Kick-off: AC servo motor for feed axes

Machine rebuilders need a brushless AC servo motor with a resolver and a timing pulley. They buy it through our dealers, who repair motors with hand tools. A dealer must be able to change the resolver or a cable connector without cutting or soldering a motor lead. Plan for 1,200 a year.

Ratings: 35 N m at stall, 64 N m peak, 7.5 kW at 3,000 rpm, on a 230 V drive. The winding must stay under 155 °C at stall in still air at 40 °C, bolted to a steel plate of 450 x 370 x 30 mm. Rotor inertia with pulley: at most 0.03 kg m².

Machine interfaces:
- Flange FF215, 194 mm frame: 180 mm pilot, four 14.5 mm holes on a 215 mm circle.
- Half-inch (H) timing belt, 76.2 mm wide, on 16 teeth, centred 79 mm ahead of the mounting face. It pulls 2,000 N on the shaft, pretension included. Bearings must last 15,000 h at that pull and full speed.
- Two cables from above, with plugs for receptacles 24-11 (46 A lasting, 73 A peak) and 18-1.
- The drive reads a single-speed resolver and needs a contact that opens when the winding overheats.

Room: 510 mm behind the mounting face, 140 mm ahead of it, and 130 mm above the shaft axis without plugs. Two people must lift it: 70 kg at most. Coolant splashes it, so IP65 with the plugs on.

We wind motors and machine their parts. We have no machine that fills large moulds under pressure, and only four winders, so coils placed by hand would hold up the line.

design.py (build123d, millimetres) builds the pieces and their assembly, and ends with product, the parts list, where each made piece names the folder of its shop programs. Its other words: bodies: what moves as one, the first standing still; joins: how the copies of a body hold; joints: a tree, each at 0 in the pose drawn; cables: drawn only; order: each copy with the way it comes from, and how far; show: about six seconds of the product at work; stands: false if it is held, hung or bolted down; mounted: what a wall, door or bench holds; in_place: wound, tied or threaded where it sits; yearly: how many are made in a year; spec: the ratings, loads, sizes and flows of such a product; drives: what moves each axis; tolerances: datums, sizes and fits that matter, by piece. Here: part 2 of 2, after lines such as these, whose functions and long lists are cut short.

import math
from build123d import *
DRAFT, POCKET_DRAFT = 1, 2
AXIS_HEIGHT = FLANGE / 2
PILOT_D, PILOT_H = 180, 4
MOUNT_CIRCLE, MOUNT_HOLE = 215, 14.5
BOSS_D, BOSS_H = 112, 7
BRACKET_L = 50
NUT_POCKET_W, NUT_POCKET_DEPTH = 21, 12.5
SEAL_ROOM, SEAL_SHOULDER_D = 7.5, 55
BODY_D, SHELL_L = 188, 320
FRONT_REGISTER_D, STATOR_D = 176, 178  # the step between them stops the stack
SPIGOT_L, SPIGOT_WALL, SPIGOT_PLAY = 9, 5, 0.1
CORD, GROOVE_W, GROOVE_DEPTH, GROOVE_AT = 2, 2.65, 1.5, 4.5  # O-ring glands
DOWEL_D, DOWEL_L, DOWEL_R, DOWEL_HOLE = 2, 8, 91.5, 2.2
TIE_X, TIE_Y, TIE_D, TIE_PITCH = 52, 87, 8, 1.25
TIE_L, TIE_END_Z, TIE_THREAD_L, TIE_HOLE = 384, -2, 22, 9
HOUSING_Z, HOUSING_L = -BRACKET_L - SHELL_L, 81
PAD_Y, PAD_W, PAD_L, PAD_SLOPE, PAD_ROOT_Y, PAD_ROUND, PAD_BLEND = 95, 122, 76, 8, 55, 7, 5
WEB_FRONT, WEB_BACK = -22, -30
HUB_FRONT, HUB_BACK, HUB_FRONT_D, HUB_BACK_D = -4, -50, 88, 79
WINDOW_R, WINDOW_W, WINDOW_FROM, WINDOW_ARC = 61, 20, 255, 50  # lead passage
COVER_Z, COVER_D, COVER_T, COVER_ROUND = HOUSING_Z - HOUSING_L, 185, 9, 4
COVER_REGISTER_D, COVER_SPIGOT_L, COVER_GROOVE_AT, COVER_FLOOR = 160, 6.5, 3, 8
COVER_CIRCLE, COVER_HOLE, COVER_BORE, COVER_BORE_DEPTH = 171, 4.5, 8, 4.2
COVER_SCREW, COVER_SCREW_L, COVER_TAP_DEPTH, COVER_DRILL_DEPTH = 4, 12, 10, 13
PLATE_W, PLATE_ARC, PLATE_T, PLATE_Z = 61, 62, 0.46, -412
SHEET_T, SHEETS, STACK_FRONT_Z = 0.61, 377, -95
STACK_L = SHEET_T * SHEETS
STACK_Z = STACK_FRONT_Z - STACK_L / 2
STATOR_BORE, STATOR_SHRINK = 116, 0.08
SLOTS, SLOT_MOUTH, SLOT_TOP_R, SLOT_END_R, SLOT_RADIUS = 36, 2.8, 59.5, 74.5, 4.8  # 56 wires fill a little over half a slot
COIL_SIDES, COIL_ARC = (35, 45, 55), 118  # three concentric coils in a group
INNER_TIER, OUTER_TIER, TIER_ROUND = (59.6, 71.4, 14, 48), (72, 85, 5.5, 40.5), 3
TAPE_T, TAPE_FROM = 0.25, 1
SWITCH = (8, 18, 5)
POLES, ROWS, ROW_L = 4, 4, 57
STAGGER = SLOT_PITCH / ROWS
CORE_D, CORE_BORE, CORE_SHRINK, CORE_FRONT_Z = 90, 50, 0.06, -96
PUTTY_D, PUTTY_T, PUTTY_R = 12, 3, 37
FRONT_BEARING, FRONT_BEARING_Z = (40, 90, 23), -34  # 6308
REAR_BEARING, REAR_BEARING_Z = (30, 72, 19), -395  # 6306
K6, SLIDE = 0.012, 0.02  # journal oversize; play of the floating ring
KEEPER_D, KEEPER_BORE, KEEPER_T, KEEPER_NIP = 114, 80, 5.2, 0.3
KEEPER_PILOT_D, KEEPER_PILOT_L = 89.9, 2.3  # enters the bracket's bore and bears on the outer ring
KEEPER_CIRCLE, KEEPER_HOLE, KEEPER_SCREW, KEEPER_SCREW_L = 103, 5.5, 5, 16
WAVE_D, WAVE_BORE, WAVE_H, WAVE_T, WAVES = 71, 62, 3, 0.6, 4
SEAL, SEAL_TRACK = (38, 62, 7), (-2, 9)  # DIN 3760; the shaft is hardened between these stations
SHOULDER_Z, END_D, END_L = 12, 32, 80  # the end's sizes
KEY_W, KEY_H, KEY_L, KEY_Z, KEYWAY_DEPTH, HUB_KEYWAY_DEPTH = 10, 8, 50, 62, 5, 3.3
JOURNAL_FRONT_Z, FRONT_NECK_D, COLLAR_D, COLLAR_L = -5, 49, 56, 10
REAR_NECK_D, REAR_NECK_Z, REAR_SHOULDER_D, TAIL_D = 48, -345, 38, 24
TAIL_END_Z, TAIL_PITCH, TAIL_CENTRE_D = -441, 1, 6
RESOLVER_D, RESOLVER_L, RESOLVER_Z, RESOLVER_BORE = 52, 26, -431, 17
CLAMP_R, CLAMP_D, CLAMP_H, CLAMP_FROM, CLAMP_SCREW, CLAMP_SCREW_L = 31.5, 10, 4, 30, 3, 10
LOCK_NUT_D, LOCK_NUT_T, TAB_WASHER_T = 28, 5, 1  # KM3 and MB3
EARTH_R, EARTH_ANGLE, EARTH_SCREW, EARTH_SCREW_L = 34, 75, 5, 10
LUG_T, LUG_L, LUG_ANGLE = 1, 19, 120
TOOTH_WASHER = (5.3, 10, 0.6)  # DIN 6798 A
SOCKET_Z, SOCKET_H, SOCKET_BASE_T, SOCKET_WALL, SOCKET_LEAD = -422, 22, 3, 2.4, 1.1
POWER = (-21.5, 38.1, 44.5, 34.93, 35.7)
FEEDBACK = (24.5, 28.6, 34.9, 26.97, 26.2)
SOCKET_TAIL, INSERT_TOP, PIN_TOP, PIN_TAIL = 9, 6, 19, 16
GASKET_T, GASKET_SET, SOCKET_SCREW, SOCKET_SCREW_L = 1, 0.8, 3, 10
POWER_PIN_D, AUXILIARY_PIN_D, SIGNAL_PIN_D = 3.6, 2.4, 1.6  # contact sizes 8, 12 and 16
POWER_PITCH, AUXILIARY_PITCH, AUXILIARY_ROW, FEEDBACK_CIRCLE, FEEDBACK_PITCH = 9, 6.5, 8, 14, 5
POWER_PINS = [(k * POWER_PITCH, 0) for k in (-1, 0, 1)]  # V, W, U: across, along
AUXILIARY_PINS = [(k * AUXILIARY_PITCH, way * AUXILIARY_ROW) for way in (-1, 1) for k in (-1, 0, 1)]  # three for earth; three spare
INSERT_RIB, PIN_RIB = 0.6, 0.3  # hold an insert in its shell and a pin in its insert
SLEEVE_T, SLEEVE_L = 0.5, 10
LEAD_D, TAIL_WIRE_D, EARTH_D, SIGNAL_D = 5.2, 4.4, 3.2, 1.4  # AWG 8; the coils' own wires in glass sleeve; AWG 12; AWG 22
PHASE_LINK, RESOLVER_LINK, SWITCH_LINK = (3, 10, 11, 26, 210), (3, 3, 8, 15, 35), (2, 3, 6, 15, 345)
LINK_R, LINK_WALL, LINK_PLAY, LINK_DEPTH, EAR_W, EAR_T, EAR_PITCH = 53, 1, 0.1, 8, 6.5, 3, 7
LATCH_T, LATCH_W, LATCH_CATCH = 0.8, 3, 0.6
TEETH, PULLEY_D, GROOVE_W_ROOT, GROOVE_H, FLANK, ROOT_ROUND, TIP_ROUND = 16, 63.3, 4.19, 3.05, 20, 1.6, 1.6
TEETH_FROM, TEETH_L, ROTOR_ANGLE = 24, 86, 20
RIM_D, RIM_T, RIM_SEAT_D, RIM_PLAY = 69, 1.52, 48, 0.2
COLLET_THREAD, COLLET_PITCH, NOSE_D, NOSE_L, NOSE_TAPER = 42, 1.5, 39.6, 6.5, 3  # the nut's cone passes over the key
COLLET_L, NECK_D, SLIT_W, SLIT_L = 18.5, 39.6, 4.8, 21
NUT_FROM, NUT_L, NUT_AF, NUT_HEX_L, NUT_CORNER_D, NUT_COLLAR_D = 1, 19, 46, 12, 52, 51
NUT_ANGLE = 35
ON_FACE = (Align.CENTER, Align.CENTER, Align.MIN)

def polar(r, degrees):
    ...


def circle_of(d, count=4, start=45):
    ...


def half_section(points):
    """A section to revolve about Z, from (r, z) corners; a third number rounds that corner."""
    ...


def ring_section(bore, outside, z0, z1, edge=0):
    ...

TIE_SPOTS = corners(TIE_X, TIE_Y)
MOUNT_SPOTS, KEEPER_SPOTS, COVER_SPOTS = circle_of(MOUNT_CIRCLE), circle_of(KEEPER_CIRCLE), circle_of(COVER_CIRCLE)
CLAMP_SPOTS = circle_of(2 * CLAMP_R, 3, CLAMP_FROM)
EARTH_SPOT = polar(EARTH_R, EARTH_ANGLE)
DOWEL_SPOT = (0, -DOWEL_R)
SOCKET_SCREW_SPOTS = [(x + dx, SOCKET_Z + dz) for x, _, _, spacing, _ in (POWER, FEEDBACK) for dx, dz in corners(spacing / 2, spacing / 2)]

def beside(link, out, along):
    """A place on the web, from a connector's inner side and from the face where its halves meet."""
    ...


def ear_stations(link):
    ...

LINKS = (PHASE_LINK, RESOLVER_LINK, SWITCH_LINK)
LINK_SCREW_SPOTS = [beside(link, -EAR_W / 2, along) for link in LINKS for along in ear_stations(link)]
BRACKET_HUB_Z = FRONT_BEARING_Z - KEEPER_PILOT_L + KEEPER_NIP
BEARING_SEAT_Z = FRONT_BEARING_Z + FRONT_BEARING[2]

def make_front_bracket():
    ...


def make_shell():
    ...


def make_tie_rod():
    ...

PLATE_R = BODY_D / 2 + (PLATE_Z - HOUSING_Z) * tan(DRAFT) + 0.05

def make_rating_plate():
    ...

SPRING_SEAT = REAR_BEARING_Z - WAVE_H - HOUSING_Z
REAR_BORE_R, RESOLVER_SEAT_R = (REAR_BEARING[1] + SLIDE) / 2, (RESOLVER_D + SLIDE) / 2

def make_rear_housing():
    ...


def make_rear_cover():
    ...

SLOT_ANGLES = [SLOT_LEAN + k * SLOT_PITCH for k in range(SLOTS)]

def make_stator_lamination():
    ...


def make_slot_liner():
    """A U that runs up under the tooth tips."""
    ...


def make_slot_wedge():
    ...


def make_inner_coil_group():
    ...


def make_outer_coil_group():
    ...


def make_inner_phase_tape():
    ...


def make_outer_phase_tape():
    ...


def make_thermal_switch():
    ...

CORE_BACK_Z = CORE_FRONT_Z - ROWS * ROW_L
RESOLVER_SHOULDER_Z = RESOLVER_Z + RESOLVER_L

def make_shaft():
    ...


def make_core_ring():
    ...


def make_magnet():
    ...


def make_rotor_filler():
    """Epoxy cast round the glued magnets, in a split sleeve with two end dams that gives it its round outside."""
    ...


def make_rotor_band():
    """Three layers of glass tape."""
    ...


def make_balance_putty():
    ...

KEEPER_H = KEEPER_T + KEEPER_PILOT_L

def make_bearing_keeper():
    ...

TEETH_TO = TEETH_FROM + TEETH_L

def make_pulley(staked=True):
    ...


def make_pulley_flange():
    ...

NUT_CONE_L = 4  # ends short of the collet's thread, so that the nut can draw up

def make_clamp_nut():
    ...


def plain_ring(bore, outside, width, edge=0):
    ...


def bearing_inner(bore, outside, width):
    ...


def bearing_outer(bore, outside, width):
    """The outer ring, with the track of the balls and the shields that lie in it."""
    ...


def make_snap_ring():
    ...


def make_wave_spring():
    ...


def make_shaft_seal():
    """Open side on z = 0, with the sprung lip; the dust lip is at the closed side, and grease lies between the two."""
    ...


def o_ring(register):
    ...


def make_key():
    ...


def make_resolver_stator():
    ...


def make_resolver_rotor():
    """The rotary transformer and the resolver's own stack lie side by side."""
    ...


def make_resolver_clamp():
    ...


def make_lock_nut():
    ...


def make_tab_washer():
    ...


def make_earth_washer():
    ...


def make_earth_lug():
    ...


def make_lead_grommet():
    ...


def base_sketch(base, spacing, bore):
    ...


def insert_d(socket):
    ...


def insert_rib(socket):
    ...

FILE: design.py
def receptacle(socket):
    _, barrel, base, spacing, hole = socket
    r, rim, tail, seat, mouth = barrel / 2, barrel / 2 - SOCKET_LEAD, hole / 2 - 0.5, insert_d(socket) / 2, barrel / 2 - SOCKET_WALL
    with BuildPart() as shell:
        extrude(base_sketch(base, spacing, 2 * seat), amount=SOCKET_BASE_T)
        revolve(half_section([(seat, -SOCKET_TAIL), (tail, -SOCKET_TAIL), (tail, 1), (rim, 1), (rim, INSERT_TOP), (r, INSERT_TOP + SOCKET_LEAD), (r, SOCKET_H - 2 - SOCKET_LEAD),
                              (rim, SOCKET_H - 2), (rim, SOCKET_H), (mouth, SOCKET_H), (mouth, INSERT_TOP), (seat, INSERT_TOP)]), Axis.Z)
        revolve(insert_rib(socket), Axis.Z, mode=Mode.SUBTRACT)
        with Locations((0, -mouth, INSERT_TOP)):  # polarising key
            Box(2.4, 1.1, SOCKET_H - INSERT_TOP - 3, align=ON_FACE)
    return shell.part


def insert(socket, pins):
    with BuildPart() as body:
        with BuildSketch(Plane.XY.offset(-SOCKET_TAIL)):
            Circle(insert_d(socket) / 2)
        extrude(amount=SOCKET_TAIL + INSERT_TOP)
        revolve(insert_rib(socket), Axis.Z)
        for across, along, d in pins:
            with Locations((across, -along, 0)):
                add(contact(d, PIN_TOP), mode=Mode.SUBTRACT)
    return body.part


def contact(d, top):
    with BuildPart() as pin:
        revolve(half_section([(0, -PIN_TAIL), (0.8 * d, -PIN_TAIL), (0.8 * d, -SOCKET_TAIL), (d / 2, -SOCKET_TAIL), (d / 2, top, 0.4 * d), (0, top)]), Axis.Z)
        revolve(ring_section(d, d + 2 * PIN_RIB, 0, SOCKET_BASE_T), Axis.Z)
    return pin.part


def make_contact_sleeve():
    """Shrunk over a phase's solder cup and on to its lead."""
    cup, lead = 0.8 * POWER_PIN_D, LEAD_D / 2
    with BuildPart() as sleeve:
        revolve(half_section([(cup, -SOCKET_TAIL), (cup, -PIN_TAIL), (lead, -PIN_TAIL - 1), (lead, -SOCKET_TAIL - SLEEVE_L), (lead + SLEEVE_T, -SOCKET_TAIL - SLEEVE_L),
                              (lead + SLEEVE_T, -PIN_TAIL - 1), (cup + SLEEVE_T, -PIN_TAIL), (cup + SLEEVE_T, -SOCKET_TAIL)]), Axis.Z)
    return sleeve.part


def link_height(link):
    return link[0] * link[1] + 2 * LINK_WALL


def link_nose(link, play):
    """The section of a plug's nose; its cut corner is the key."""
    with BuildSketch(Plane.XZ) as nose:
        with Locations((link[2] / 2, -link_height(link) / 2)):
            Rectangle(link[2] - 2 * (LINK_WALL + play), link_height(link) - 2 * (LINK_WALL + play))
        chamfer(nose.vertices().sort_by_distance((0, 0, 0))[0], link[2] / 5)
    return nose.sketch


def link_socket(link):
    """Stands on z = 0 toward -Z, with its mouth on y = 0, and is screwed down by an ear on its inner side."""
    _, _, thickness, length, _ = link
    height = link_height(link)
    with BuildPart() as socket:
        Box(thickness, length, height, align=(Align.MIN, Align.MIN, Align.MAX))
        extrude(link_nose(link, 0), amount=LINK_DEPTH, dir=(0, 1, 0), mode=Mode.SUBTRACT)
        with BuildSketch():
            with Locations((0, length / 2)):
                Rectangle(EAR_W, 2 * EAR_PITCH, align=(Align.MAX, Align.CENTER))
            with Locations(*[(-EAR_W / 2, along) for along in ear_stations(link)]):
                Circle(SOCKET_SCREW / 2 + 0.2, mode=Mode.SUBTRACT)
        extrude(amount=-EAR_T)
        with BuildSketch(Plane.YZ.offset((thickness - LATCH_W) / 2)):  # the catch, with its ramp
            Polygon((1, -height), (4, -height - LATCH_CATCH), (4, -height), align=None)
        extrude(amount=LATCH_W, dir=(1, 0, 0))
    return socket.part


def link_plug(link):
    _, _, thickness, length, _ = link
    height = link_height(link)
    hook, arm, back = -height - LINK_PLAY, -height - LATCH_CATCH - LINK_PLAY, -height - LATCH_CATCH - LINK_PLAY - LATCH_T
    with BuildPart() as plug:
        Box(thickness, length, height, align=(Align.MIN, Align.MAX, Align.MAX))
        extrude(link_nose(link, LINK_PLAY), amount=LINK_DEPTH - 0.5, dir=(0, 1, 0))
        with BuildSketch(Plane.YZ.offset((thickness - LATCH_W) / 2)):  # the latch
            Polygon((-9, -height), (-9, back), (6.5, back), (6.5, arm), (5, hook), (4 + LINK_PLAY, hook), (4 + LINK_PLAY, arm), (-7, arm), (-7, -height), align=None)
        extrude(amount=LATCH_W, dir=(1, 0, 0))
    return plug.part


def gasket(socket):
    with BuildPart() as sheet:
        extrude(base_sketch(socket[2], socket[3], socket[4]), amount=GASKET_T)
    return sheet.part


def cap_screw(d, length):
    """ISO 4762."""
    head, key = {3: (5.5, 2.5), 4: (7, 3), 5: (8.5, 4)}[d]
    with BuildPart() as screw:
        revolve(half_section([(0, -length), (0.38 * d, -length), (d / 2, 0.12 * d - length), (d / 2, 0), (head / 2, 0), (head / 2, 0.9 * d), (0.45 * head, d), (0, d)]), Axis.Z)
        with BuildSketch(Plane.XY.offset(d)):
            RegularPolygon(key / 2, 6, major_radius=False)
        extrude(amount=-0.55 * d, mode=Mode.SUBTRACT)
    return screw.part


def pan_screw(d, length):
    """ISO 7045, M3."""
    with BuildPart() as screw:
        revolve(half_section([(0, -length), (0.38 * d, -length), (d / 2, 0.12 * d - length), (d / 2, 0), (2.8, 0), (2.8, 1.1), (1.6, 2.4), (0, 2.4)]), Axis.Z)
        with BuildSketch(Plane.XY.offset(2.4)):
            Rectangle(3, 0.7)
            Rectangle(0.7, 3)
        extrude(amount=-1.4, mode=Mode.SUBTRACT)
    return screw.part


WASHER_T, TIE_NUT_H, TIE_NUT_AF = 1.6, 6.8, 13  # ISO 7089 and ISO 4032, M8


def make_tie_nut():
    flat, corner = TIE_NUT_AF / 2, TIE_NUT_AF / math.sqrt(3)
    with BuildPart() as nut:
        revolve(half_section([(TIE_D / 2, 0), (flat, 0), (corner + 0.1, 0.8), (corner + 0.1, TIE_NUT_H - 0.8), (flat, TIE_NUT_H), (TIE_D / 2, TIE_NUT_H)]), Axis.Z)
        with BuildSketch():
            RegularPolygon(flat, 6, major_radius=False)
        extrude(amount=TIE_NUT_H, mode=Mode.INTERSECT)
    return nut.part


def make_dowel():
    with BuildPart() as dowel:
        Cylinder(DOWEL_D / 2, DOWEL_L, align=ON_FACE)
        chamfer(dowel.edges().filter_by(GeomType.CIRCLE), 0.2)
    return dowel.part


# ---------------------------------------------------------------- assembly

MOTOR = Pos(0, 0, AXIS_HEIGHT) * Plane.YZ.location
BACK = Rot(180, 0, 0)
SOCKET_Y = PAD_Y + GASKET_SET
STACK_BACK_Z, WEB_Z = STACK_FRONT_Z - STACK_L, HOUSING_Z + WEB_BACK
WINDING_BACK_Z = STACK_BACK_Z - INNER_TIER[3] - TAPE_T
TIER_R = (INNER_TIER[0] + INNER_TIER[1]) / 2
INNER_GROUPS, OUTER_GROUPS = (90, 210, 330), (270, 30, 150)  # U, V, W
FEEDBACK_PINS = circle_of(FEEDBACK_CIRCLE, 8, 22.5) + [(0, way * FEEDBACK_PITCH / 2) for way in (1, -1)]  # thermal switches; three resolver pairs; screen and spare


def at(z, x=0, y=0, turn=0):
    return MOTOR * Pos(x, y, z) * Rot(0, 0, turn)


def on_rotor(z, x=0, y=0, turn=0):
    return MOTOR * Rot(0, 0, ROTOR_ANGLE) * Pos(x, y, z) * Rot(0, 0, turn)


def on_web(link):
    return at(WEB_Z, *beside(link, 0, 0), link[4])


def on_pad(x, z=SOCKET_Z, y=SOCKET_Y):
    return at(z, x, y) * Rot(-90, 0, 0)


if __name__ == "__main__":
    lamination, liner, wedge, switch = make_stator_lamination(), make_slot_liner(), make_slot_wedge(), make_thermal_switch()
    inner_group, outer_group, inner_tape, outer_tape = make_inner_coil_group(), make_outer_coil_group(), make_inner_phase_tape(), make_outer_phase_tape()
    core_ring, magnet, putty, pulley_flange = make_core_ring(), make_magnet(), make_balance_putty(), make_pulley_flange()
    tie_rod, tie_nut, tie_washer, dowel = make_tie_rod(), make_tie_nut(), plain_ring(8.4, 16, WASHER_T), make_dowel()
    keeper_screw, cover_screw = cap_screw(KEEPER_SCREW, KEEPER_SCREW_L), cap_screw(COVER_SCREW, COVER_SCREW_L)
    small_screw, clamp, sleeve = pan_screw(SOCKET_SCREW, SOCKET_SCREW_L), make_resolver_clamp(), make_contact_sleeve()
    power_pin, auxiliary_pin, feedback_pin = contact(POWER_PIN_D, PIN_TOP), contact(AUXILIARY_PIN_D, PIN_TOP), contact(SIGNAL_PIN_D, PIN_TOP - 3)
    power_insert = insert(POWER, [(*p, POWER_PIN_D) for p in POWER_PINS] + [(*p, AUXILIARY_PIN_D) for p in AUXILIARY_PINS])
    feedback_insert = insert(FEEDBACK, [(*p, SIGNAL_PIN_D) for p in FEEDBACK_PINS])
    hub_z, stack_ends = HOUSING_Z + HUB_BACK, (Pos(0, 0, STACK_L / 2), BACK * Pos(0, 0, STACK_L / 2))
    assembly = Compound(children=[
        at(0) * make_front_bracket(),  # Front bracket-1
        at(-BRACKET_L) * make_shell(),  # Shell-1
        at(HOUSING_Z) * make_rear_housing(),  # Rear housing-1
        at(COVER_Z) * make_rear_cover(),  # Rear cover-1
        at(PLATE_Z, -PLATE_R) * Rot(0, -DRAFT, 0) * Pos(PLATE_R, 0, 0) * Rot(0, 0, 180 - PLATE_ARC / 2) * make_rating_plate(),  # Rating plate-1
        *[at(TIE_END_Z, *p) * tie_rod for p in TIE_SPOTS],  # Tie rod
        *[at(-NUT_POCKET_DEPTH, *p) * tie_washer for p in TIE_SPOTS],  # Tie washer
        *[at(WASHER_T - NUT_POCKET_DEPTH, *p) * tie_nut for p in TIE_SPOTS],  # Tie nut, thread lock
        *[at(z - DOWEL_L / 2, *DOWEL_SPOT) * dowel for z in (-BRACKET_L, HOUSING_Z)],  # Dowel
        at(-BRACKET_L - GROOVE_AT) * o_ring(FRONT_REGISTER_D),  # Front O-ring-1
        at(HOUSING_Z + GROOVE_AT) * o_ring(STATOR_D),  # Rear O-ring-1
        at(COVER_Z + COVER_GROOVE_AT) * o_ring(COVER_REGISTER_D),  # Cover O-ring-1
        *[at(COVER_Z - COVER_T + COVER_BORE_DEPTH, *p) * BACK * cover_screw for p in COVER_SPOTS],  # Cover screw, thread lock
        *[at(STACK_FRONT_Z - (k + 1) * SHEET_T) * lamination for k in range(SHEETS)],  # Stator lamination
        *[at(STACK_Z, turn=a) * liner for a in SLOT_ANGLES],  # Slot liner
        *[at(STACK_Z, turn=a) * wedge for a in SLOT_ANGLES],  # Slot wedge
        *[at(STACK_Z, turn=a) * inner_group for a in INNER_GROUPS],  # Inner coil group
        *[at(STACK_Z, turn=a) * outer_group for a in OUTER_GROUPS],  # Outer coil group
        *[at(STACK_Z, turn=a) * end * inner_tape for end in stack_ends for a in INNER_GROUPS],  # Inner phase tape
        *[at(STACK_Z, turn=a) * end * outer_tape for end in stack_ends for a in OUTER_GROUPS],  # Outer phase tape
        *[at(WINDING_BACK_Z - SWITCH[2] / 2, *polar(TIER_R, a), a) * switch for a in INNER_GROUPS],  # Thermal switch
        on_rotor(0) * make_shaft(),  # Shaft-1
        *[on_rotor(CORE_FRONT_Z - row * ROW_L) * core_ring for row in range(ROWS)],  # Core ring
        *[on_rotor(CORE_FRONT_Z - row * ROW_L, turn=row * STAGGER + 360 * k / POLES) * magnet for row in range(ROWS) for k in range(POLES)],  # Rotor magnet
        on_rotor(CORE_FRONT_Z) * make_rotor_filler(),  # Rotor filler-1
        on_rotor(CORE_FRONT_Z) * make_rotor_band(),  # Rotor band-1
        on_rotor(CORE_FRONT_Z, 0, PUTTY_R) * putty,  # Balance putty-1
        on_rotor(CORE_BACK_Z, 0, -PUTTY_R) * BACK * putty,  # Balance putty-2
        at(FRONT_BEARING_Z) * bearing_outer(*FRONT_BEARING),  # Front bearing outer ring-1
        at(FRONT_BEARING_Z) * bearing_inner(*FRONT_BEARING),  # Front bearing inner ring-1
        at(REAR_BEARING_Z) * bearing_outer(*REAR_BEARING),  # Rear bearing outer ring-1
        at(REAR_BEARING_Z) * bearing_inner(*REAR_BEARING),  # Rear bearing inner ring-1
        on_rotor(BEARING_SEAT_Z) * make_snap_ring(),  # Snap ring-1
        at(FRONT_BEARING_Z - KEEPER_H) * make_bearing_keeper(),  # Bearing keeper-1
        *[at(FRONT_BEARING_Z - KEEPER_H, *p) * BACK * keeper_screw for p in KEEPER_SPOTS],  # Keeper screw, thread lock
        at(REAR_BEARING_Z - WAVE_H) * make_wave_spring(),  # Wave spring-1
        at(BOSS_H - SEAL_ROOM + SEAL[2]) * BACK * make_shaft_seal(),  # Shaft seal-1
        at(RESOLVER_Z) * make_resolver_stator(),  # Resolver stator-1
        on_rotor(RESOLVER_Z) * make_resolver_rotor(),  # Resolver rotor-1
        on_rotor(RESOLVER_Z - TAB_WASHER_T) * make_tab_washer(),  # Tab washer-1
        on_rotor(RESOLVER_Z - TAB_WASHER_T - LOCK_NUT_T) * make_lock_nut(),  # Lock nut-1
        *[at(hub_z, *p, CLAMP_FROM + 120 * k) * BACK * clamp for k, p in enumerate(CLAMP_SPOTS)],  # Resolver clamp
        *[at(hub_z - CLAMP_H, *p) * BACK * small_screw for p in CLAMP_SPOTS],  # Clamp screw, thread lock
        at(hub_z, *EARTH_SPOT, LUG_ANGLE) * BACK * make_earth_lug(),  # Earth lug-1
        at(hub_z - LUG_T, *EARTH_SPOT) * BACK * make_earth_washer(),  # Earth washer-1
        at(hub_z - LUG_T - TOOTH_WASHER[2], *EARTH_SPOT) * BACK * cap_screw(EARTH_SCREW, EARTH_SCREW_L),  # Earth screw-1
        at(HOUSING_Z) * make_lead_grommet(),  # Lead grommet-1
        on_web(PHASE_LINK) * link_socket(PHASE_LINK),  # Phase socket-1
        on_web(PHASE_LINK) * link_plug(PHASE_LINK),  # Phase plug-1
        on_web(RESOLVER_LINK) * link_socket(RESOLVER_LINK),  # Resolver socket-1
        on_web(RESOLVER_LINK) * link_plug(RESOLVER_LINK),  # Resolver plug-1
        on_web(SWITCH_LINK) * link_socket(SWITCH_LINK),  # Thermal socket-1
        on_web(SWITCH_LINK) * link_plug(SWITCH_LINK),  # Thermal plug-1
        *[at(WEB_Z - EAR_T, *p) * BACK * small_screw for p in LINK_SCREW_SPOTS],  # Socket screw, thread lock
        on_pad(POWER[0], y=PAD_Y) * gasket(POWER),  # Power gasket-1
        on_pad(POWER[0]) * receptacle(POWER),  # Power receptacle-1
        on_pad(POWER[0]) * power_insert,  # Power insert-1
        *[on_pad(POWER[0] + dx, SOCKET_Z + dz) * power_pin for dx, dz in POWER_PINS],  # Power pin
        *[on_pad(POWER[0] + dx, SOCKET_Z + dz) * auxiliary_pin for dx, dz in AUXILIARY_PINS],  # Auxiliary pin
        *[on_pad(POWER[0] + dx, SOCKET_Z + dz) * sleeve for dx, dz in POWER_PINS],  # Contact sleeve
        on_pad(FEEDBACK[0], y=PAD_Y) * gasket(FEEDBACK),  # Feedback gasket-1
        on_pad(FEEDBACK[0]) * receptacle(FEEDBACK),  # Feedback receptacle-1
        on_pad(FEEDBACK[0]) * feedback_insert,  # Feedback insert-1
        *[on_pad(FEEDBACK[0] + dx, SOCKET_Z + dz) * feedback_pin for dx, dz in FEEDBACK_PINS],  # Feedback pin
        *[on_pad(x, z, SOCKET_Y + SOCKET_BASE_T) * small_screw for x, z in SOCKET_SCREW_SPOTS],  # Receptacle screw, thread lock
        on_rotor(KEY_Z, 0, END_D / 2 - KEYWAY_DEPTH) * make_key(),  # Key-1
        on_rotor(SHOULDER_Z, turn=90) * make_pulley(),  # Pulley-1
        *[on_rotor(SHOULDER_Z + z) * pulley_flange for z in (TEETH_FROM - RIM_T, TEETH_TO)],  # Pulley flange
        at(SHOULDER_Z + NUT_FROM, turn=NUT_ANGLE) * make_clamp_nut(),  # Clamp nut-1
    ])


def copies(piece, count):
    return [f"{piece}-{k + 1}" for k in range(count)]


def spot(x, y, z):
    """A place of the pieces' frame, in the product's."""
    return [z, x, y + AXIS_HEIGHT]


def wire(d, finish, *points):
    """A lead through (x, y, z) points; a fourth item is its direction there."""
    return {"d": d, "finish": finish, "through": [["frame", spot(*p[:3]), *([[p[3][2], p[3][0], p[3][1]]] if len(p) > 3 else [])] for p in points]}


def round_axis(*places, way=1):
    """Points that follow the end turns, from (radius, angle, station)."""
    return [(*polar(r, a), z, (*polar(1, a + 90 * way), 0)) for r, a, z in places]


def from_pin(socket, pin, level):
    """Down from a pin's tail to that level."""
    return [(socket[0] + pin[0], y, SOCKET_Z + pin[1], DOWN) for y in (SOCKET_Y - PIN_TAIL, level)]


def pole(link, k, half, way, row=0):
    """Where a wire meets a connector: half is 1 for the socket and -1 for the plug; way is 1 if it runs from plug toward socket."""
    return (*beside(link, link[2] / 2 + row * link[1] / 2, half * link[3]), WEB_Z - LINK_WALL - (k + 0.5) * link[1], (*polar(way, link[4] + 90), 0))


def phase_pigtail(k):
    """From a pin, round the hub to the plug."""
    down, end = from_pin(POWER, POWER_PINS[k], PIGTAIL_LEVELS[k]), pole(PHASE_LINK, k, -1, 1)
    x, y, z, _ = down[-1]
    dx, dy = polar(BEND_R, -PIGTAIL_TURNS[k])
    return [*down, (x - BEND_R + dx, y + dy, z, (*polar(1, 270 - PIGTAIL_TURNS[k]), 0)), *round_axis((OUTSIDE_R, 158, end[2])), end]


def phase_lead(k):
    """From the socket, forward through the window."""
    start, angle = pole(PHASE_LINK, k, 1, 1), WINDOW_FROM + 12 + 13 * k
    return [start, *round_axis((TIER_R, angle - math.degrees(BEND_R / TIER_R), start[2])), (*polar(TIER_R - 1, angle), start[2] + BEND_R, FORWARD)], angle


def resolver_lead(k, row):
    """From the plug to the resolver, in a bow that lets the stator be turned to its zero."""
    z, entry = RESOLVER_Z + 7 - 2 * k, -30 + 4 * row
    return [pole(RESOLVER_LINK, k, -1, -1, row), *round_axis((LINK_R + 4 + row, -5, z + 4), way=-1), (*polar(RESOLVER_D / 2, entry), z, (*polar(-1, entry), 0))]


def switch_lead(k):
    """From the plug, forward through the window."""
    return [pole(SWITCH_LINK, k, -1, -1), *[(*polar(INSIDE_R, WINDOW_FROM + WINDOW_ARC + 2 - 3 * k), HOUSING_Z + z, FORWARD) for z in (WEB_BACK + 4, WEB_FRONT + 4)]]


DOWN, FORWARD = (0, -1, 0), (0, 0, 1)
BEND_R, INSIDE_R, OUTSIDE_R, TAIL_R, PIGTAIL_LEVELS, PIGTAIL_TURNS = 18, 56, 69, 75.5, (72, 68, 64), (50, 60, 70)  # the leads' ways
LEAD_Z, TAIL_Z, TAIL_DROP = WINDING_BACK_Z - LEAD_D / 2, WINDING_BACK_Z - TAIL_WIRE_D / 2, INNER_TIER[3] - OUTER_TIER[3]
STAR_Z, OVER_Z = STACK_FRONT_Z + OUTER_TIER[3] + TAPE_T + TAIL_WIRE_D / 2, LEAD_Z - SWITCH[2] - 0.5
SWITCH_Z, SWITCH_END = WINDING_BACK_Z - SWITCH[2] / 2, math.degrees(SWITCH[1] / 2 / TIER_R)
(V_LEAD, V_ANGLE), (W_LEAD, W_ANGLE), (U_LEAD, U_ANGLE) = [phase_lead(k) for k in range(3)]
PHASE_COLOURS, RESOLVER_COLOURS = ("white", "red", "black"), ("red", "white", "black", "orange", "yellow", "blue")
RESOLVER_POLES = [(k, row) for k in range(RESOLVER_LINK[0]) for row in (1, -1)]
PAINT = "#5b5c66 paint"
LAMINATIONS, LINERS, WEDGES = copies("Stator lamination", SHEETS), copies("Slot liner", SLOTS), copies("Slot wedge", SLOTS)
COIL_IN_SLOT = {SLOT_ANGLES.index((a + way * side) % 360): f"{tier} coil group-{k + 1}"
                for tier, angles in (("Inner", INNER_GROUPS), ("Outer", OUTER_GROUPS)) for k, a in enumerate(angles) for side in COIL_SIDES for way in (1, -1)}
CORES, MAGNETS, SWITCHES, SLEEVES = copies("Core ring", ROWS), copies("Rotor magnet", ROWS * POLES), copies("Thermal switch", 3), copies("Contact sleeve", 3)
POWER_PARTS = ["Power receptacle-1", "Power insert-1", *copies("Power pin", len(POWER_PINS)), *copies("Auxiliary pin", len(AUXILIARY_PINS))]
FEEDBACK_PARTS = ["Feedback receptacle-1", "Feedback insert-1", *copies("Feedback pin", len(FEEDBACK_PINS))]
LINK_NAMES = ("Phase", "Resolver", "Thermal")
POWER_UNIT = "MS3102R24-11P box receptacle, 3 pins of size 8 (46 A lasting, 73 A peak) and 6 of size 12 (23 A), 500 V"
FEEDBACK_UNIT = "MS3102R18-1P box receptacle, 10 pins of size 16"
PHASE_RATING, SIGNAL_RATING = "3 poles at 10 mm, keyed and latching, AWG 8, 50 A lasting, 80 A peak, 600 V, 150 C", "at 3 mm, keyed and latching, AWG 22, 5 A, 250 V, 150 C"
WINDING = "enamelled copper wire 1.25 mm class H, 7 in hand, 8 + 7 + 8 turns, wound, laced and varnished"
TAPE = "aramid paper tape 0.13 x 19 mm, class H, wound half-lapped"
FRONT_UNIT, REAR_UNIT = [f"ball bearing {name}-2Z C3, {d} x {outside} x {w}, steel cage, polyurea grease to 160 C" for name, (d, outside, w) in (("6308", FRONT_BEARING), ("6306", REAR_BEARING))]
RESOLVER = "frameless brushless resolver size 21, single speed, 7 V 10 kHz, ratio 0.5"
FROM_FRONT, FROM_BACK, FROM_TOP = [1, 0, 0], [-1, 0, 0], [0, 0, 1]


def made(folder, material, finish, **more):
    return {"folder": folder, "material": material, "finish": finish, **more}


def bought(name, material, finish, grams, **more):
    return {"bought": name, "material": material, "finish": finish, "grams": grams, **more}


def put(names, way, travel):
    return {"put": [names] if isinstance(names, str) else names, "from": way, "travel": travel}


def wound(names):
    return {"put": names, "in_place": "wound"}


def wedges_of(tier):
    return [WEDGES[slot] for slot, group in COIL_IN_SLOT.items() if group.startswith(tier)]


def fit(d, z, size, **more):
    """A round face about the piece's axis, and the band on its size as drawn."""
    return {"at": [*polar(d / 2, 20), z], "size": size, **more}


def thread(male, d, pitch, z0, z1):
    return {"male": male, "d": d, "pitch": pitch, "from": [0, 0, z0], "to": [0, 0, z1]}


product = {
    "name": "AC servo motor with resolver and timing pulley",
    "yearly": 1200,
    "pieces": {
        "Front bracket": made("front_bracket", "aluminium A356", PAINT),
        "Shell": made("shell", "structural steel S355", PAINT),
        "Rear housing": made("rear_housing", "aluminium A356", PAINT),
        "Rear cover": made("rear_cover", "aluminium A356", PAINT),
        "Rating plate": made("rating_plate", "aluminium 1050-H14", "aluminium"),
        "Tie rod": made("tie_rod", "steel C45", PAINT, threads=[thread(True, TIE_D, TIE_PITCH, 0, -TIE_THREAD_L), thread(True, TIE_D, TIE_PITCH, TIE_THREAD_L - TIE_L, -TIE_L)]),
        "Stator lamination": made("stator_lamination", "electrical steel M400-50A", "steel"),
        "Slot liner": bought("formed slot liner, aramid paper laminate NMN 0.25 mm, class H", "aramid paper", "white plastic", 2.5),
        "Slot wedge": bought("formed U slot wedge, aramid paper 0.38 mm, class H, cut to length", "aramid paper", "#d9c79a plastic", 1.2),
        "Shaft": made("shaft", "steel C45", "steel"),
        "Core ring": made("core_ring", "structural steel S355", "steel"),
        "Bearing keeper": made("bearing_keeper", "mild steel S235", "zinc steel"),
        "Pulley": made("pulley", "steel C45", "zinc steel", set=True, threads=[thread(True, COLLET_THREAD, COLLET_PITCH, NOSE_L, COLLET_L)]),
        "Pulley flange": made("pulley_flange", "steel DC01", "zinc steel"),
        "Clamp nut": made("clamp_nut", "alloy steel 42CrMo4", "zinc steel", threads=[thread(False, COLLET_THREAD, COLLET_PITCH, NUT_L, NUT_CONE_L)]),
        # Wire, tapes and resin are bought in bulk; the maker winds or casts them in place, and each is drawn as one solid
        "Inner coil group": bought(WINDING + ", inner tier", "copper", "copper", 1380),
        "Outer coil group": bought(WINDING + ", outer tier", "copper", "copper", 1380),
        "Inner phase tape": bought(TAPE + ", inner tier", "aramid paper", "white plastic", 4),
        "Outer phase tape": bought(TAPE + ", outer tier", "aramid paper", "white plastic", 5),
        "Thermal switch": bought("bimetal thermal switch, normally closed, 155 C, 250 V 2.5 A, with cap and leads of reinforced insulation (3.75 kV)", "steel", "white plastic", 3),
        "Rotor magnet": bought("sintered La-Co ferrite arc magnet, parallel orientation, Br 0.46 T, HcJ 430 kA/m", "ferrite", "#2b2b2d paint", 245),
        "Rotor filler": bought("mineral-filled epoxy casting resin, class H, poured and cured", "epoxy", "#8a7a4e plastic", 120),
        "Rotor band": bought("glass banding tape 0.08 mm with epoxy, wound and cured", "glass and epoxy", "#b9a56a plastic", 36),
        "Balance putty": bought("epoxy balancing putty", "epoxy", "#3d63a8 plastic", 1),
        # Balls, cage and shields are drawn as part of each outer ring
        "Front bearing outer ring": bought(FRONT_UNIT, "bearing steel 100Cr6", "steel", 450),
        "Front bearing inner ring": bought(FRONT_UNIT, "bearing steel 100Cr6", "steel", 180),
        "Rear bearing outer ring": bought(REAR_UNIT, "bearing steel 100Cr6", "steel", 250),
        "Rear bearing inner ring": bought(REAR_UNIT, "bearing steel 100Cr6", "steel", 100),
        "Snap ring": bought("retaining ring DIN 471 40 x 1.75", "spring steel", "blackened steel", 6, flexible=True),
        "Wave spring": bought("wave spring washer 62 x 71 x 0.6, free height 5.2, 180 N at 3", "spring steel", "blackened steel", 4.5, flexible=True),
        "Shaft seal": bought("radial lip seal DIN 3760 AS 38 x 62 x 7 FKM, stainless spring, greased between its lips", "rubber FKM", "black rubber", 18),
        "Front O-ring": {"bought": f"ORING {FRONT_REGISTER_D - 2 * GROOVE_DEPTH:g}x{CORD}", "material": "rubber FKM"},
        "Rear O-ring": {"bought": f"ORING {STATOR_D - 2 * GROOVE_DEPTH:g}x{CORD}", "material": "rubber FKM"},
        "Cover O-ring": {"bought": f"ORING {COVER_REGISTER_D - 2 * GROOVE_DEPTH:g}x{CORD}", "material": "rubber FKM"},
        "Key": bought("parallel key DIN 6885 A 10 x 8 x 50", "steel C45", "steel", 30),
        "Resolver stator": bought(RESOLVER, "steel", "steel", 170),
        "Resolver rotor": bought(RESOLVER, "steel", "copper", 90),
        "Resolver clamp": bought("synchro mounting clamp for M3", "stainless steel 303", "stainless steel", 2),
        "Lock nut": bought("lock nut DIN 981 KM3, M17 x 1", "steel", "steel", 13, threads=[thread(False, RESOLVER_BORE, TAIL_PITCH, 0, LOCK_NUT_T)]),
        "Tab washer": bought("tab washer DIN 5406 MB3", "steel", "steel", 3),  # one tab is bent into a notch of the nut; drawn flat
        "Earth lug": bought("crimp ring terminal M5, 10 mm2", "copper", "tin", 3),
        "Earth washer": bought("serrated lock washer DIN 6798 A 5.3", "spring steel", "zinc steel", 0.25),
        "Lead grommet": bought("U-section edge strip for an 8 mm wall, silicone, cut to length", "silicone", "black rubber", 3),
        "Phase socket": bought(f"wire socket with screw ear, {PHASE_RATING}", "PPS-GF40", "black plastic", 20),
        "Phase plug": bought(f"wire plug, {PHASE_RATING}", "PPS-GF40", "black plastic", 20),
        "Resolver socket": bought(f"wire socket with screw ear, 6 poles {SIGNAL_RATING}", "PPS-GF40", "black plastic", 2.5),

        "Resolver plug": bought(f"wire plug, 6 poles {SIGNAL_RATING}", "PPS-GF40", "black plastic", 2.5),
        "Thermal socket": bought(f"wire socket with screw ear, 2 poles {SIGNAL_RATING}", "PPS-GF40", "black plastic", 1.5),
        "Thermal plug": bought(f"wire plug, 2 poles {SIGNAL_RATING}", "PPS-GF40", "black plastic", 1.5),
        "Contact sleeve": bought("heat-shrink sleeve 9.5 / 4.8, FKM, 600 V, 200 C, cut to length", "rubber FKM", "black rubber", 0.2),
        "Power receptacle": bought(POWER_UNIT, "aluminium", "#b4b3a4 paint", 36),
        "Power insert": bought(POWER_UNIT, "phenolic", "black plastic", 12),
        "Power pin": bought(POWER_UNIT, "copper", "silver", 4),
        "Auxiliary pin": bought(POWER_UNIT, "copper", "silver", 2),
        "Feedback receptacle": bought(FEEDBACK_UNIT, "aluminium", "#b4b3a4 paint", 22),
        "Feedback insert": bought(FEEDBACK_UNIT, "phenolic", "black plastic", 5),
        "Feedback pin": bought(FEEDBACK_UNIT, "copper", "silver", 0.8),
        "Power gasket": bought("receptacle gasket MS52000, shell 24, 1 mm", "rubber FKM", "black rubber", 1),
        "Feedback gasket": bought("receptacle gasket MS52000, shell 18, 1 mm", "rubber FKM", "black rubber", 1),
        # Torques in N m: tie nuts 14, keeper and earth screws 3.5, cover screws 2, M3 screws 0.6, clamp nut 60.
        # The tie rods are set in the housing with thread lock before their nuts go on. The O-rings are greased.
        "Tie washer": {"bought": f"ISO7089 M{TIE_D}", "finish": PAINT},
        "Tie nut, thread lock": {"bought": f"ISO4032 M{TIE_D}", "finish": PAINT},
        "Dowel": {"bought": f"ISO2338 {DOWEL_D}x{DOWEL_L}"},
        "Keeper screw, thread lock": {"bought": f"ISO4762 M{KEEPER_SCREW}x{KEEPER_SCREW_L}"},
        "Cover screw, thread lock": {"bought": f"ISO4762 M{COVER_SCREW}x{COVER_SCREW_L}"},
        "Earth screw": {"bought": f"ISO4762 M{EARTH_SCREW}x{EARTH_SCREW_L}"},
        "Clamp screw, thread lock": {"bought": f"ISO7045 M{CLAMP_SCREW}x{CLAMP_SCREW_L}"},
        "Socket screw, thread lock": {"bought": f"ISO7045 M{SOCKET_SCREW}x{SOCKET_SCREW_L}"},
        "Receptacle screw, thread lock": {"bought": f"ISO7045 M{SOCKET_SCREW}x{SOCKET_SCREW_L}", "finish": PAINT},
    },
    "bodies": {
        "frame": ["Front bracket-1"],
        "rotor": ["Shaft-1", *CORES, *MAGNETS, "Rotor filler-1", "Rotor band-1", *copies("Balance putty", 2), "Front bearing inner ring-1", "Rear bearing inner ring-1", "Snap ring-1",
                  "Resolver rotor-1", "Tab washer-1", "Lock nut-1", "Key-1", "Pulley-1", *copies("Pulley flange", 2), "Clamp nut-1"],
    },
    "joins": [
        # The laminations are welded along their notches and ground as one stack, and the shell, at 150 C, is shrunk over the finished winding;
        # each sheet is listed by its fit in the shell
        *[[sheet, "Shell-1", "press"] for sheet in LAMINATIONS],
        *[[strip, LAMINATIONS[0], "glue"] for strip in LINERS],
        *[[group, strips[slot], "glue"] for slot, group in COIL_IN_SLOT.items() for strips in (LINERS, WEDGES)],
        *[[f"{tier} phase tape-{k + 1}", f"{tier} coil group-{k % 3 + 1}", "glue"] for tier in ("Inner", "Outer") for k in range(6)],
        *[[switch, f"Inner phase tape-{k + 4}", "glue"] for k, switch in enumerate(SWITCHES)],
        *[[ring, "Shaft-1", "press"] for ring in CORES],
        *[[segment, CORES[k // POLES], "glue"] for k, segment in enumerate(MAGNETS)],
        *[["Rotor filler-1", ring, "glue"] for ring in CORES], ["Rotor band-1", "Rotor filler-1", "glue"],
        ["Balance putty-1", CORES[0], "glue"], ["Balance putty-2", CORES[-1], "glue"],
        ["Front bearing inner ring-1", "Shaft-1", "press"], ["Rear bearing inner ring-1", "Shaft-1", "press"],
        # The seal's rubber case and the m6 dowels are oversize as sold, and drawn at their holes' size
        ["Shaft seal-1", "Front bracket-1", "press"],
        ["Dowel-1", "Front bracket-1", "press"], ["Dowel-2", "Rear housing-1", "press"],
        ["Pulley-1", "Shaft-1", "press"],  # a keyed H7/k6 fit, squeezed tight by the collet's three jaws
        *[["Pulley-1", rim, "stake"] for rim in copies("Pulley flange", 2)],
        ["Rating plate-1", "Rear housing-1", "glue"],
        *[[sleeve, f"Power pin-{k + 1}", "crimp"] for k, sleeve in enumerate(SLEEVES)],  # shrunk on by heat
        *[[f"{name} plug-1", f"{name} socket-1", "snap"] for name in LINK_NAMES],
    ],
    "joints": [{"name": "shaft", "type": "hinge", "on": "frame", "moves": "rotor", "at": spot(0, 0, 0), "axis": FROM_FRONT}],
    # 46 turns a phase and 5.0 mWb a pole, warm, give 0.94 N m/A, and 170 V at 3000 rpm (18000 degrees a second); 7.5 kW takes 185 V warm, 220 V cold.
    "drives": [{"joint": "shaft", "by": ["Inner coil group-1", "Rotor band-1"], "rated": 35, "peak": 64, "speed": 18000, "brake": False}],
    # Power: three phases from the cabinet's 230 V drive, 37 A lasting and 68 A peak, on the three size 8 pins. AWG 8 silicone leads go by the
    #   phase plug to the inner coil groups, their tails on to the outer groups, and these meet in the star point. Three size 12 pins with
    #   AWG 12 leads (10 mm2 together) earth the housing. Fuses and current limit are the drive's. The 430 W lost at stall leave by shell and flange.
    # Thermal switches: one on each phase, in series in the drive's 24 V enable circuit, 0.1 A; by the thermal plug to two pins of the
    #   feedback receptacle, apart from the phases. The stop button acts on the drive.
    # Resolver: 7 V, 10 kHz, 50 mA from the drive on one pair; sine and cosine return on two more, all by the resolver plug.
    # Each receptacle is wired on the bench, and its plug, lug or sockets pass through its hole in the pad.
    "cables": [
        *[wire(LEAD_D, colour + " rubber", *phase_pigtail(k)) for k, colour in enumerate(PHASE_COLOURS)],
        wire(LEAD_D, "white rubber", *V_LEAD, (*polar(TIER_R - 1, V_ANGLE), WINDING_BACK_Z, FORWARD)),
        wire(LEAD_D, "red rubber", *W_LEAD, (*polar(TIER_R - 1, W_ANGLE), WINDING_BACK_Z, FORWARD)),
        wire(LEAD_D, "black rubber", *U_LEAD, (*polar(TIER_R - 1, U_ANGLE), OVER_Z - BEND_R, FORWARD),
             *round_axis((TIER_R, U_ANGLE + math.degrees(BEND_R / TIER_R), OVER_Z), (TIER_R, 355, OVER_Z), (TIER_R, 45, LEAD_Z))),
        *[wire(TAIL_WIRE_D, "white rubber", *round_axis((TIER_R + 2, a + 45, TAIL_Z), (TAIL_R, a + 85, TAIL_Z), (TAIL_R, a + 125, TAIL_Z + TAIL_DROP))) for a in INNER_GROUPS],
        *[wire(TAIL_WIRE_D, "white rubber", *round_axis(*[(TAIL_R, OUTER_GROUPS[2] - way * a, STAR_Z) for a in (90, 60, 30, 0)], way=way)) for way in (1, -1)],
        *[wire(EARTH_D, "green rubber", *from_pin(POWER, pin, OUTSIDE_R + 6),
               (*[a + b for a, b in zip(EARTH_SPOT, polar(LUG_L, LUG_ANGLE))], HOUSING_Z + HUB_BACK - 3.5, (*polar(-1, LUG_ANGLE), 0))) for pin in AUXILIARY_PINS[:3]],
        *[wire(SIGNAL_D, "blue rubber", *from_pin(FEEDBACK, pin, TIER_R), *round_axis((OUTSIDE_R + 2 * k, 40, SOCKET_Z), (OUTSIDE_R + 2 * k, 20, WEB_Z - 10), way=-1),
               pole(SWITCH_LINK, k, 1, -1)) for k, pin in enumerate(FEEDBACK_PINS[:2])],
        wire(SIGNAL_D, "blue rubber", *switch_lead(0), *round_axis((TIER_R - 2, INNER_GROUPS[2] - SWITCH_END, SWITCH_Z))),
        *[wire(SIGNAL_D, "blue rubber", *round_axis((TIER_R - 2, a + SWITCH_END, SWITCH_Z), (INNER_TIER[0] + 1, a + 40, SWITCH_Z), (INNER_TIER[0] + 1, a + 80, SWITCH_Z),
                                                    (TIER_R - 2, a + 120 - SWITCH_END, SWITCH_Z))) for a in (INNER_GROUPS[2], INNER_GROUPS[0])],
        wire(SIGNAL_D, "blue rubber", *switch_lead(1), *round_axis((INSIDE_R, 290, SWITCH_Z), (INSIDE_R, 250, SWITCH_Z), (TIER_R - 2, INNER_GROUPS[1] + SWITCH_END, SWITCH_Z), way=-1)),
        *[wire(SIGNAL_D, colour + " rubber", *from_pin(FEEDBACK, pin, OUTSIDE_R), pole(RESOLVER_LINK, k, 1, -1, row))
          for pin, (k, row), colour in zip(FEEDBACK_PINS[2:], RESOLVER_POLES, RESOLVER_COLOURS)],
        *[wire(SIGNAL_D, colour + " rubber", *resolver_lead(k, row)) for (k, row), colour in zip(RESOLVER_POLES, RESOLVER_COLOURS)],
    ],
    "order": [
        # The bare stack is wound, taped, laced, tested and varnished; the shell goes on last.
        # The inserter draws each tier in with its wedges in one stroke; they are listed one after the other
        {"group": "stator", "steps": [
            *[put(sheet, FROM_BACK, 2) for sheet in LAMINATIONS],
            put(LINERS, FROM_BACK, 240),
            *[step for tier in ("Outer", "Inner") for step in
              (put(wedges_of(tier), FROM_BACK, 280), wound(copies(f"{tier} coil group", 3)), wound(copies(f"{tier} phase tape", 6)))],
            put(SWITCHES, FROM_BACK, 20),
            put("Shell-1", FROM_FRONT, SHELL_L + 10)]},
        {"group": "rotor", "steps": [
            {"put": ["Shaft-1"]},
            *[put(ring, FROM_BACK, 360) for ring in CORES],
            *[put(segment, [0, *polar(1, ROTOR_ANGLE + k // POLES * STAGGER + 360 * k / POLES)], 30) for k, segment in enumerate(MAGNETS)],
            {"put": ["Rotor filler-1"], "in_place": "poured"},
            wound(["Rotor band-1"]),
            put("Balance putty-1", FROM_FRONT, 20), put("Balance putty-2", FROM_BACK, 20),
            put(["Rear bearing inner ring-1", "Rear bearing outer ring-1"], FROM_BACK, 80),
            {"group": "bracket", "steps": [
                {"put": ["Front bracket-1"]},
                put(["Front bearing inner ring-1", "Front bearing outer ring-1"], FROM_BACK, 55),
                put("Bearing keeper-1", FROM_BACK, 30),
                put(copies("Keeper screw, thread lock", 4), FROM_BACK, 35),
                put("Front O-ring-1", FROM_BACK, 20), put("Dowel-1", FROM_BACK, 20)]},
            put("@bracket", FROM_FRONT, 160),  # pressed on by the bearing's inner ring, with a sleeve through the seal's seat
            put("Snap ring-1", FROM_FRONT, 110),
            put("Shaft seal-1", FROM_FRONT, 100)]},
        {"group": "housing", "steps": [{"put": ["Rear housing-1"]}, put("Lead grommet-1", FROM_BACK, 65), put("Rear O-ring-1", FROM_FRONT, 20),
                                       put("Dowel-2", FROM_FRONT, 20), put("Wave spring-1", FROM_FRONT, 50)]},
        {"group": "power", "steps": [{"put": POWER_PARTS}, put(SLEEVES, [0, 0, -1], 15)]},
        {"group": "cover", "steps": [{"put": ["Rear cover-1"]}, put("Cover O-ring-1", FROM_FRONT, 20)]},
        {"group": "pulley", "steps": [{"put": ["Pulley-1"]}, put("Pulley flange-1", FROM_BACK, 30), put("Pulley flange-2", FROM_FRONT, 20), put("Clamp nut-1", FROM_BACK, 30)]},
        {"put": ["@stator"]},
        put("@rotor", FROM_FRONT, 400),
        put("@housing", FROM_BACK, 90),  # the stator's leads stand out straight, and their socket and plug enter the window first
        put(copies("Tie rod", 4), FROM_FRONT, 400),
        put(copies("Tie washer", 4), FROM_FRONT, 25),
        put(copies("Tie nut, thread lock", 4), FROM_FRONT, 25),
        put(["Resolver stator-1", "Resolver rotor-1"], FROM_BACK, 50),
        put("Tab washer-1", FROM_BACK, 25),
        put("Lock nut-1", FROM_BACK, 25),
        put(copies("Resolver clamp", 3), FROM_BACK, 35),
        put(copies("Clamp screw, thread lock", 3), FROM_BACK, 40),
        put(["Power gasket-1", "Feedback gasket-1"], FROM_TOP, 10),
        put("@power", FROM_TOP, 30),
        put(FEEDBACK_PARTS, FROM_TOP, 30),
        put(copies("Receptacle screw, thread lock", 8), FROM_TOP, 35),
        put([f"{name} socket-1" for name in LINK_NAMES], FROM_BACK, 55),
        put(copies("Socket screw, thread lock", len(LINK_SCREW_SPOTS)), FROM_BACK, 60),
        *[{"put": [f"{name} plug-1"], "path": [[0, *polar(LINK_DEPTH, link[4] - 90)], [-55, 0, 0]]} for name, link in zip(LINK_NAMES, LINKS)],
        put("Earth lug-1", FROM_BACK, 35),
        put("Earth washer-1", FROM_BACK, 35),
        put("Earth screw-1", FROM_BACK, 40),
        put("@cover", FROM_BACK, 20),
        put(copies("Cover screw, thread lock", 4), FROM_BACK, 25),
        put("Rating plate-1", [0, -1, 0], 20),
        put("Key-1", [0, *polar(1, 90 + ROTOR_ANGLE)], 20),
        put("@pulley", FROM_FRONT, 90),
    ],
    "show": [{"move": {"shaft": 720}, "seconds": 2.5}, {"move": {"shaft": 540}, "seconds": 0.8}, {"move": {"shaft": 630}, "seconds": 0.7}, {"move": {"shaft": 0}, "seconds": 2}],
    "spec": {
        "grams": 62000,
        "volts": 230, "watts": 7500, "rpm": 3000,
        "ip": 65,  # with both plugs on
        "mates": [["Front bracket-1", f"PCD {MOUNT_CIRCLE}"]],
        "loads": [{"joint": "shaft", "newton_metres": 64}, {"on": "Pulley-1", "newtons": 2000, "way": [0, 0, -1], "at": spot(0, PULLEY_D / 2, SHOULDER_Z + TEETH_FROM + TEETH_L / 2)}],
    },
    # Shrink fits at their limits: stack in shell 0.03 to 0.09, core rings on shaft 0.03 to 0.07; each then holds over 800 N m.
    # Registers keep 0.10 to 0.18 of play. Four stations of +-0.05 line the resolver's rotor up with its stator.
    "tolerances": {
        "Front bracket": {"general": "ISO 2768-mK", "datums": [[0, BODY_D / 2 - 2, -BRACKET_L], [(FRONT_REGISTER_D - SPIGOT_PLAY) / 2, 0, -BRACKET_L - 2]],
                          "features": [fit(FRONT_REGISTER_D - SPIGOT_PLAY, -BRACKET_L - 2, "h7"), fit(FRONT_REGISTER_D - 2 * GROOVE_DEPTH, -BRACKET_L - GROOVE_AT, "h9"),
                                       fit(FRONT_BEARING[1], BEARING_SEAT_Z - 10, "H7", position=0.03, ra=0.8), fit(SEAL[1], BOSS_H - 4, "H8", position=0.1),
                                       fit(PILOT_D, PILOT_H / 2, "js7", position=0.1), {"at": [FRONT_BEARING[1] / 2 - 2, 0, BEARING_SEAT_Z], "place": 0.05},
                                       {"at": [KEEPER_CIRCLE / 2, 0, BRACKET_HUB_Z], "place": 0.05}]},
        "Bearing keeper": {"general": "ISO 2768-mK", "datums": [[KEEPER_BORE / 2 + 2, 0, KEEPER_H], [KEEPER_PILOT_D / 2, 0, KEEPER_T + 1]],
                           "features": [fit(KEEPER_PILOT_D, KEEPER_T + 1, "h9"), {"at": [KEEPER_CIRCLE / 2, 0, KEEPER_T], "place": 0.05}]},
        "Shell": {"general": "ISO 2768-mK", "datums": [[BODY_D / 2 - 2, 0, 0], [FRONT_REGISTER_D / 2, 0, -10]],
                  "features": [fit(FRONT_REGISTER_D, -10, "H7", ra=0.8), fit(STATOR_D, -SHELL_L / 2, "H7", position=0.03, ra=0.8), {"at": [BODY_D / 2 - 2, 0, -SHELL_L], "place": 0.05}]},
        "Stator lamination": {"general": "ISO 2768-mK", "datums": [[STATOR_D / 2 - 5, 0, 0], [*polar(STATOR_BORE / 2, 0), SHEET_T / 2]],
                              "features": [fit(STATOR_BORE, SHEET_T / 2, "js10"), fit(STATOR_D + STATOR_SHRINK, SHEET_T / 2, "js6", position=0.05)]},
        "Rear housing": {"general": "ISO 2768-mK", "datums": [[BODY_D / 2 - 2, 0, 0], [(STATOR_D - SPIGOT_PLAY) / 2, 0, 2]],
                         "features": [fit(STATOR_D - SPIGOT_PLAY, 2, "h7"), fit(STATOR_D - 2 * GROOVE_DEPTH, GROOVE_AT, "h9"),
                                      fit(2 * REAR_BORE_R, SPRING_SEAT + 10, "H7", position=0.03, ra=0.8), fit(2 * RESOLVER_SEAT_R, HUB_BACK + 10, "H7", position=0.03),
                                      fit(COVER_REGISTER_D, 4 - HOUSING_L, "H8"), {"at": [CLAMP_R, 0, HUB_BACK], "place": 0.05}]},
        "Rear cover": {"general": "ISO 2768-mK", "datums": [[COVER_D / 2 - 3, 0, 0], [(COVER_REGISTER_D - SPIGOT_PLAY) / 2, 0, 1]],
                       "features": [fit(COVER_REGISTER_D - SPIGOT_PLAY, 1, "h8"), fit(COVER_REGISTER_D - 2 * GROOVE_DEPTH, COVER_GROOVE_AT, "h9")]},
        "Shaft": {"general": "ISO 2768-mK", "datums": [[FRONT_NECK_D / 2 - 2, 0, FRONT_BEARING_Z], [FRONT_BEARING[0] / 2, 0, FRONT_BEARING_Z + 10]],
                  "features": [{"at": [TAIL_D / 2 - 2, 0, RESOLVER_SHOULDER_Z], "place": 0.05},
                               *[fit(d + K6, z + 10, "js6", position=0.03, ra=0.4) for d, z in ((END_D, SHOULDER_Z), (FRONT_BEARING[0], FRONT_BEARING_Z), (REAR_BEARING[0], REAR_BEARING_Z))],
                               fit(SEAL[0], BOSS_H - 3, "h8", position=0.03, ra=0.4), fit(CORE_BORE + CORE_SHRINK, STACK_Z, "js6", position=0.03, ra=0.8),
                               fit(RESOLVER_BORE, RESOLVER_SHOULDER_Z - 10, "h6", position=0.02, ra=0.8)]},
        "Core ring": {"general": "ISO 2768-mK", "datums": [[CORE_D / 2 - 10, 0, 0], [CORE_BORE / 2, 0, -ROW_L / 2]],
                      "features": [fit(CORE_BORE, -ROW_L / 2, "H7", ra=1.6), fit(CORE_D, -ROW_L / 2, "h8", position=0.05)]},
        "Pulley": {"general": "ISO 2768-mK", "datums": [[*polar(END_D / 2 + 2, 60), 0], [-END_D / 2, 0, TEETH_FROM + TEETH_L / 2]],
                   "features": [{"at": [-END_D / 2, 0, TEETH_FROM + TEETH_L / 2], "size": "H7"}]},
    },
    "mounted": ["Front bracket-1"],
    "stands": False,
}
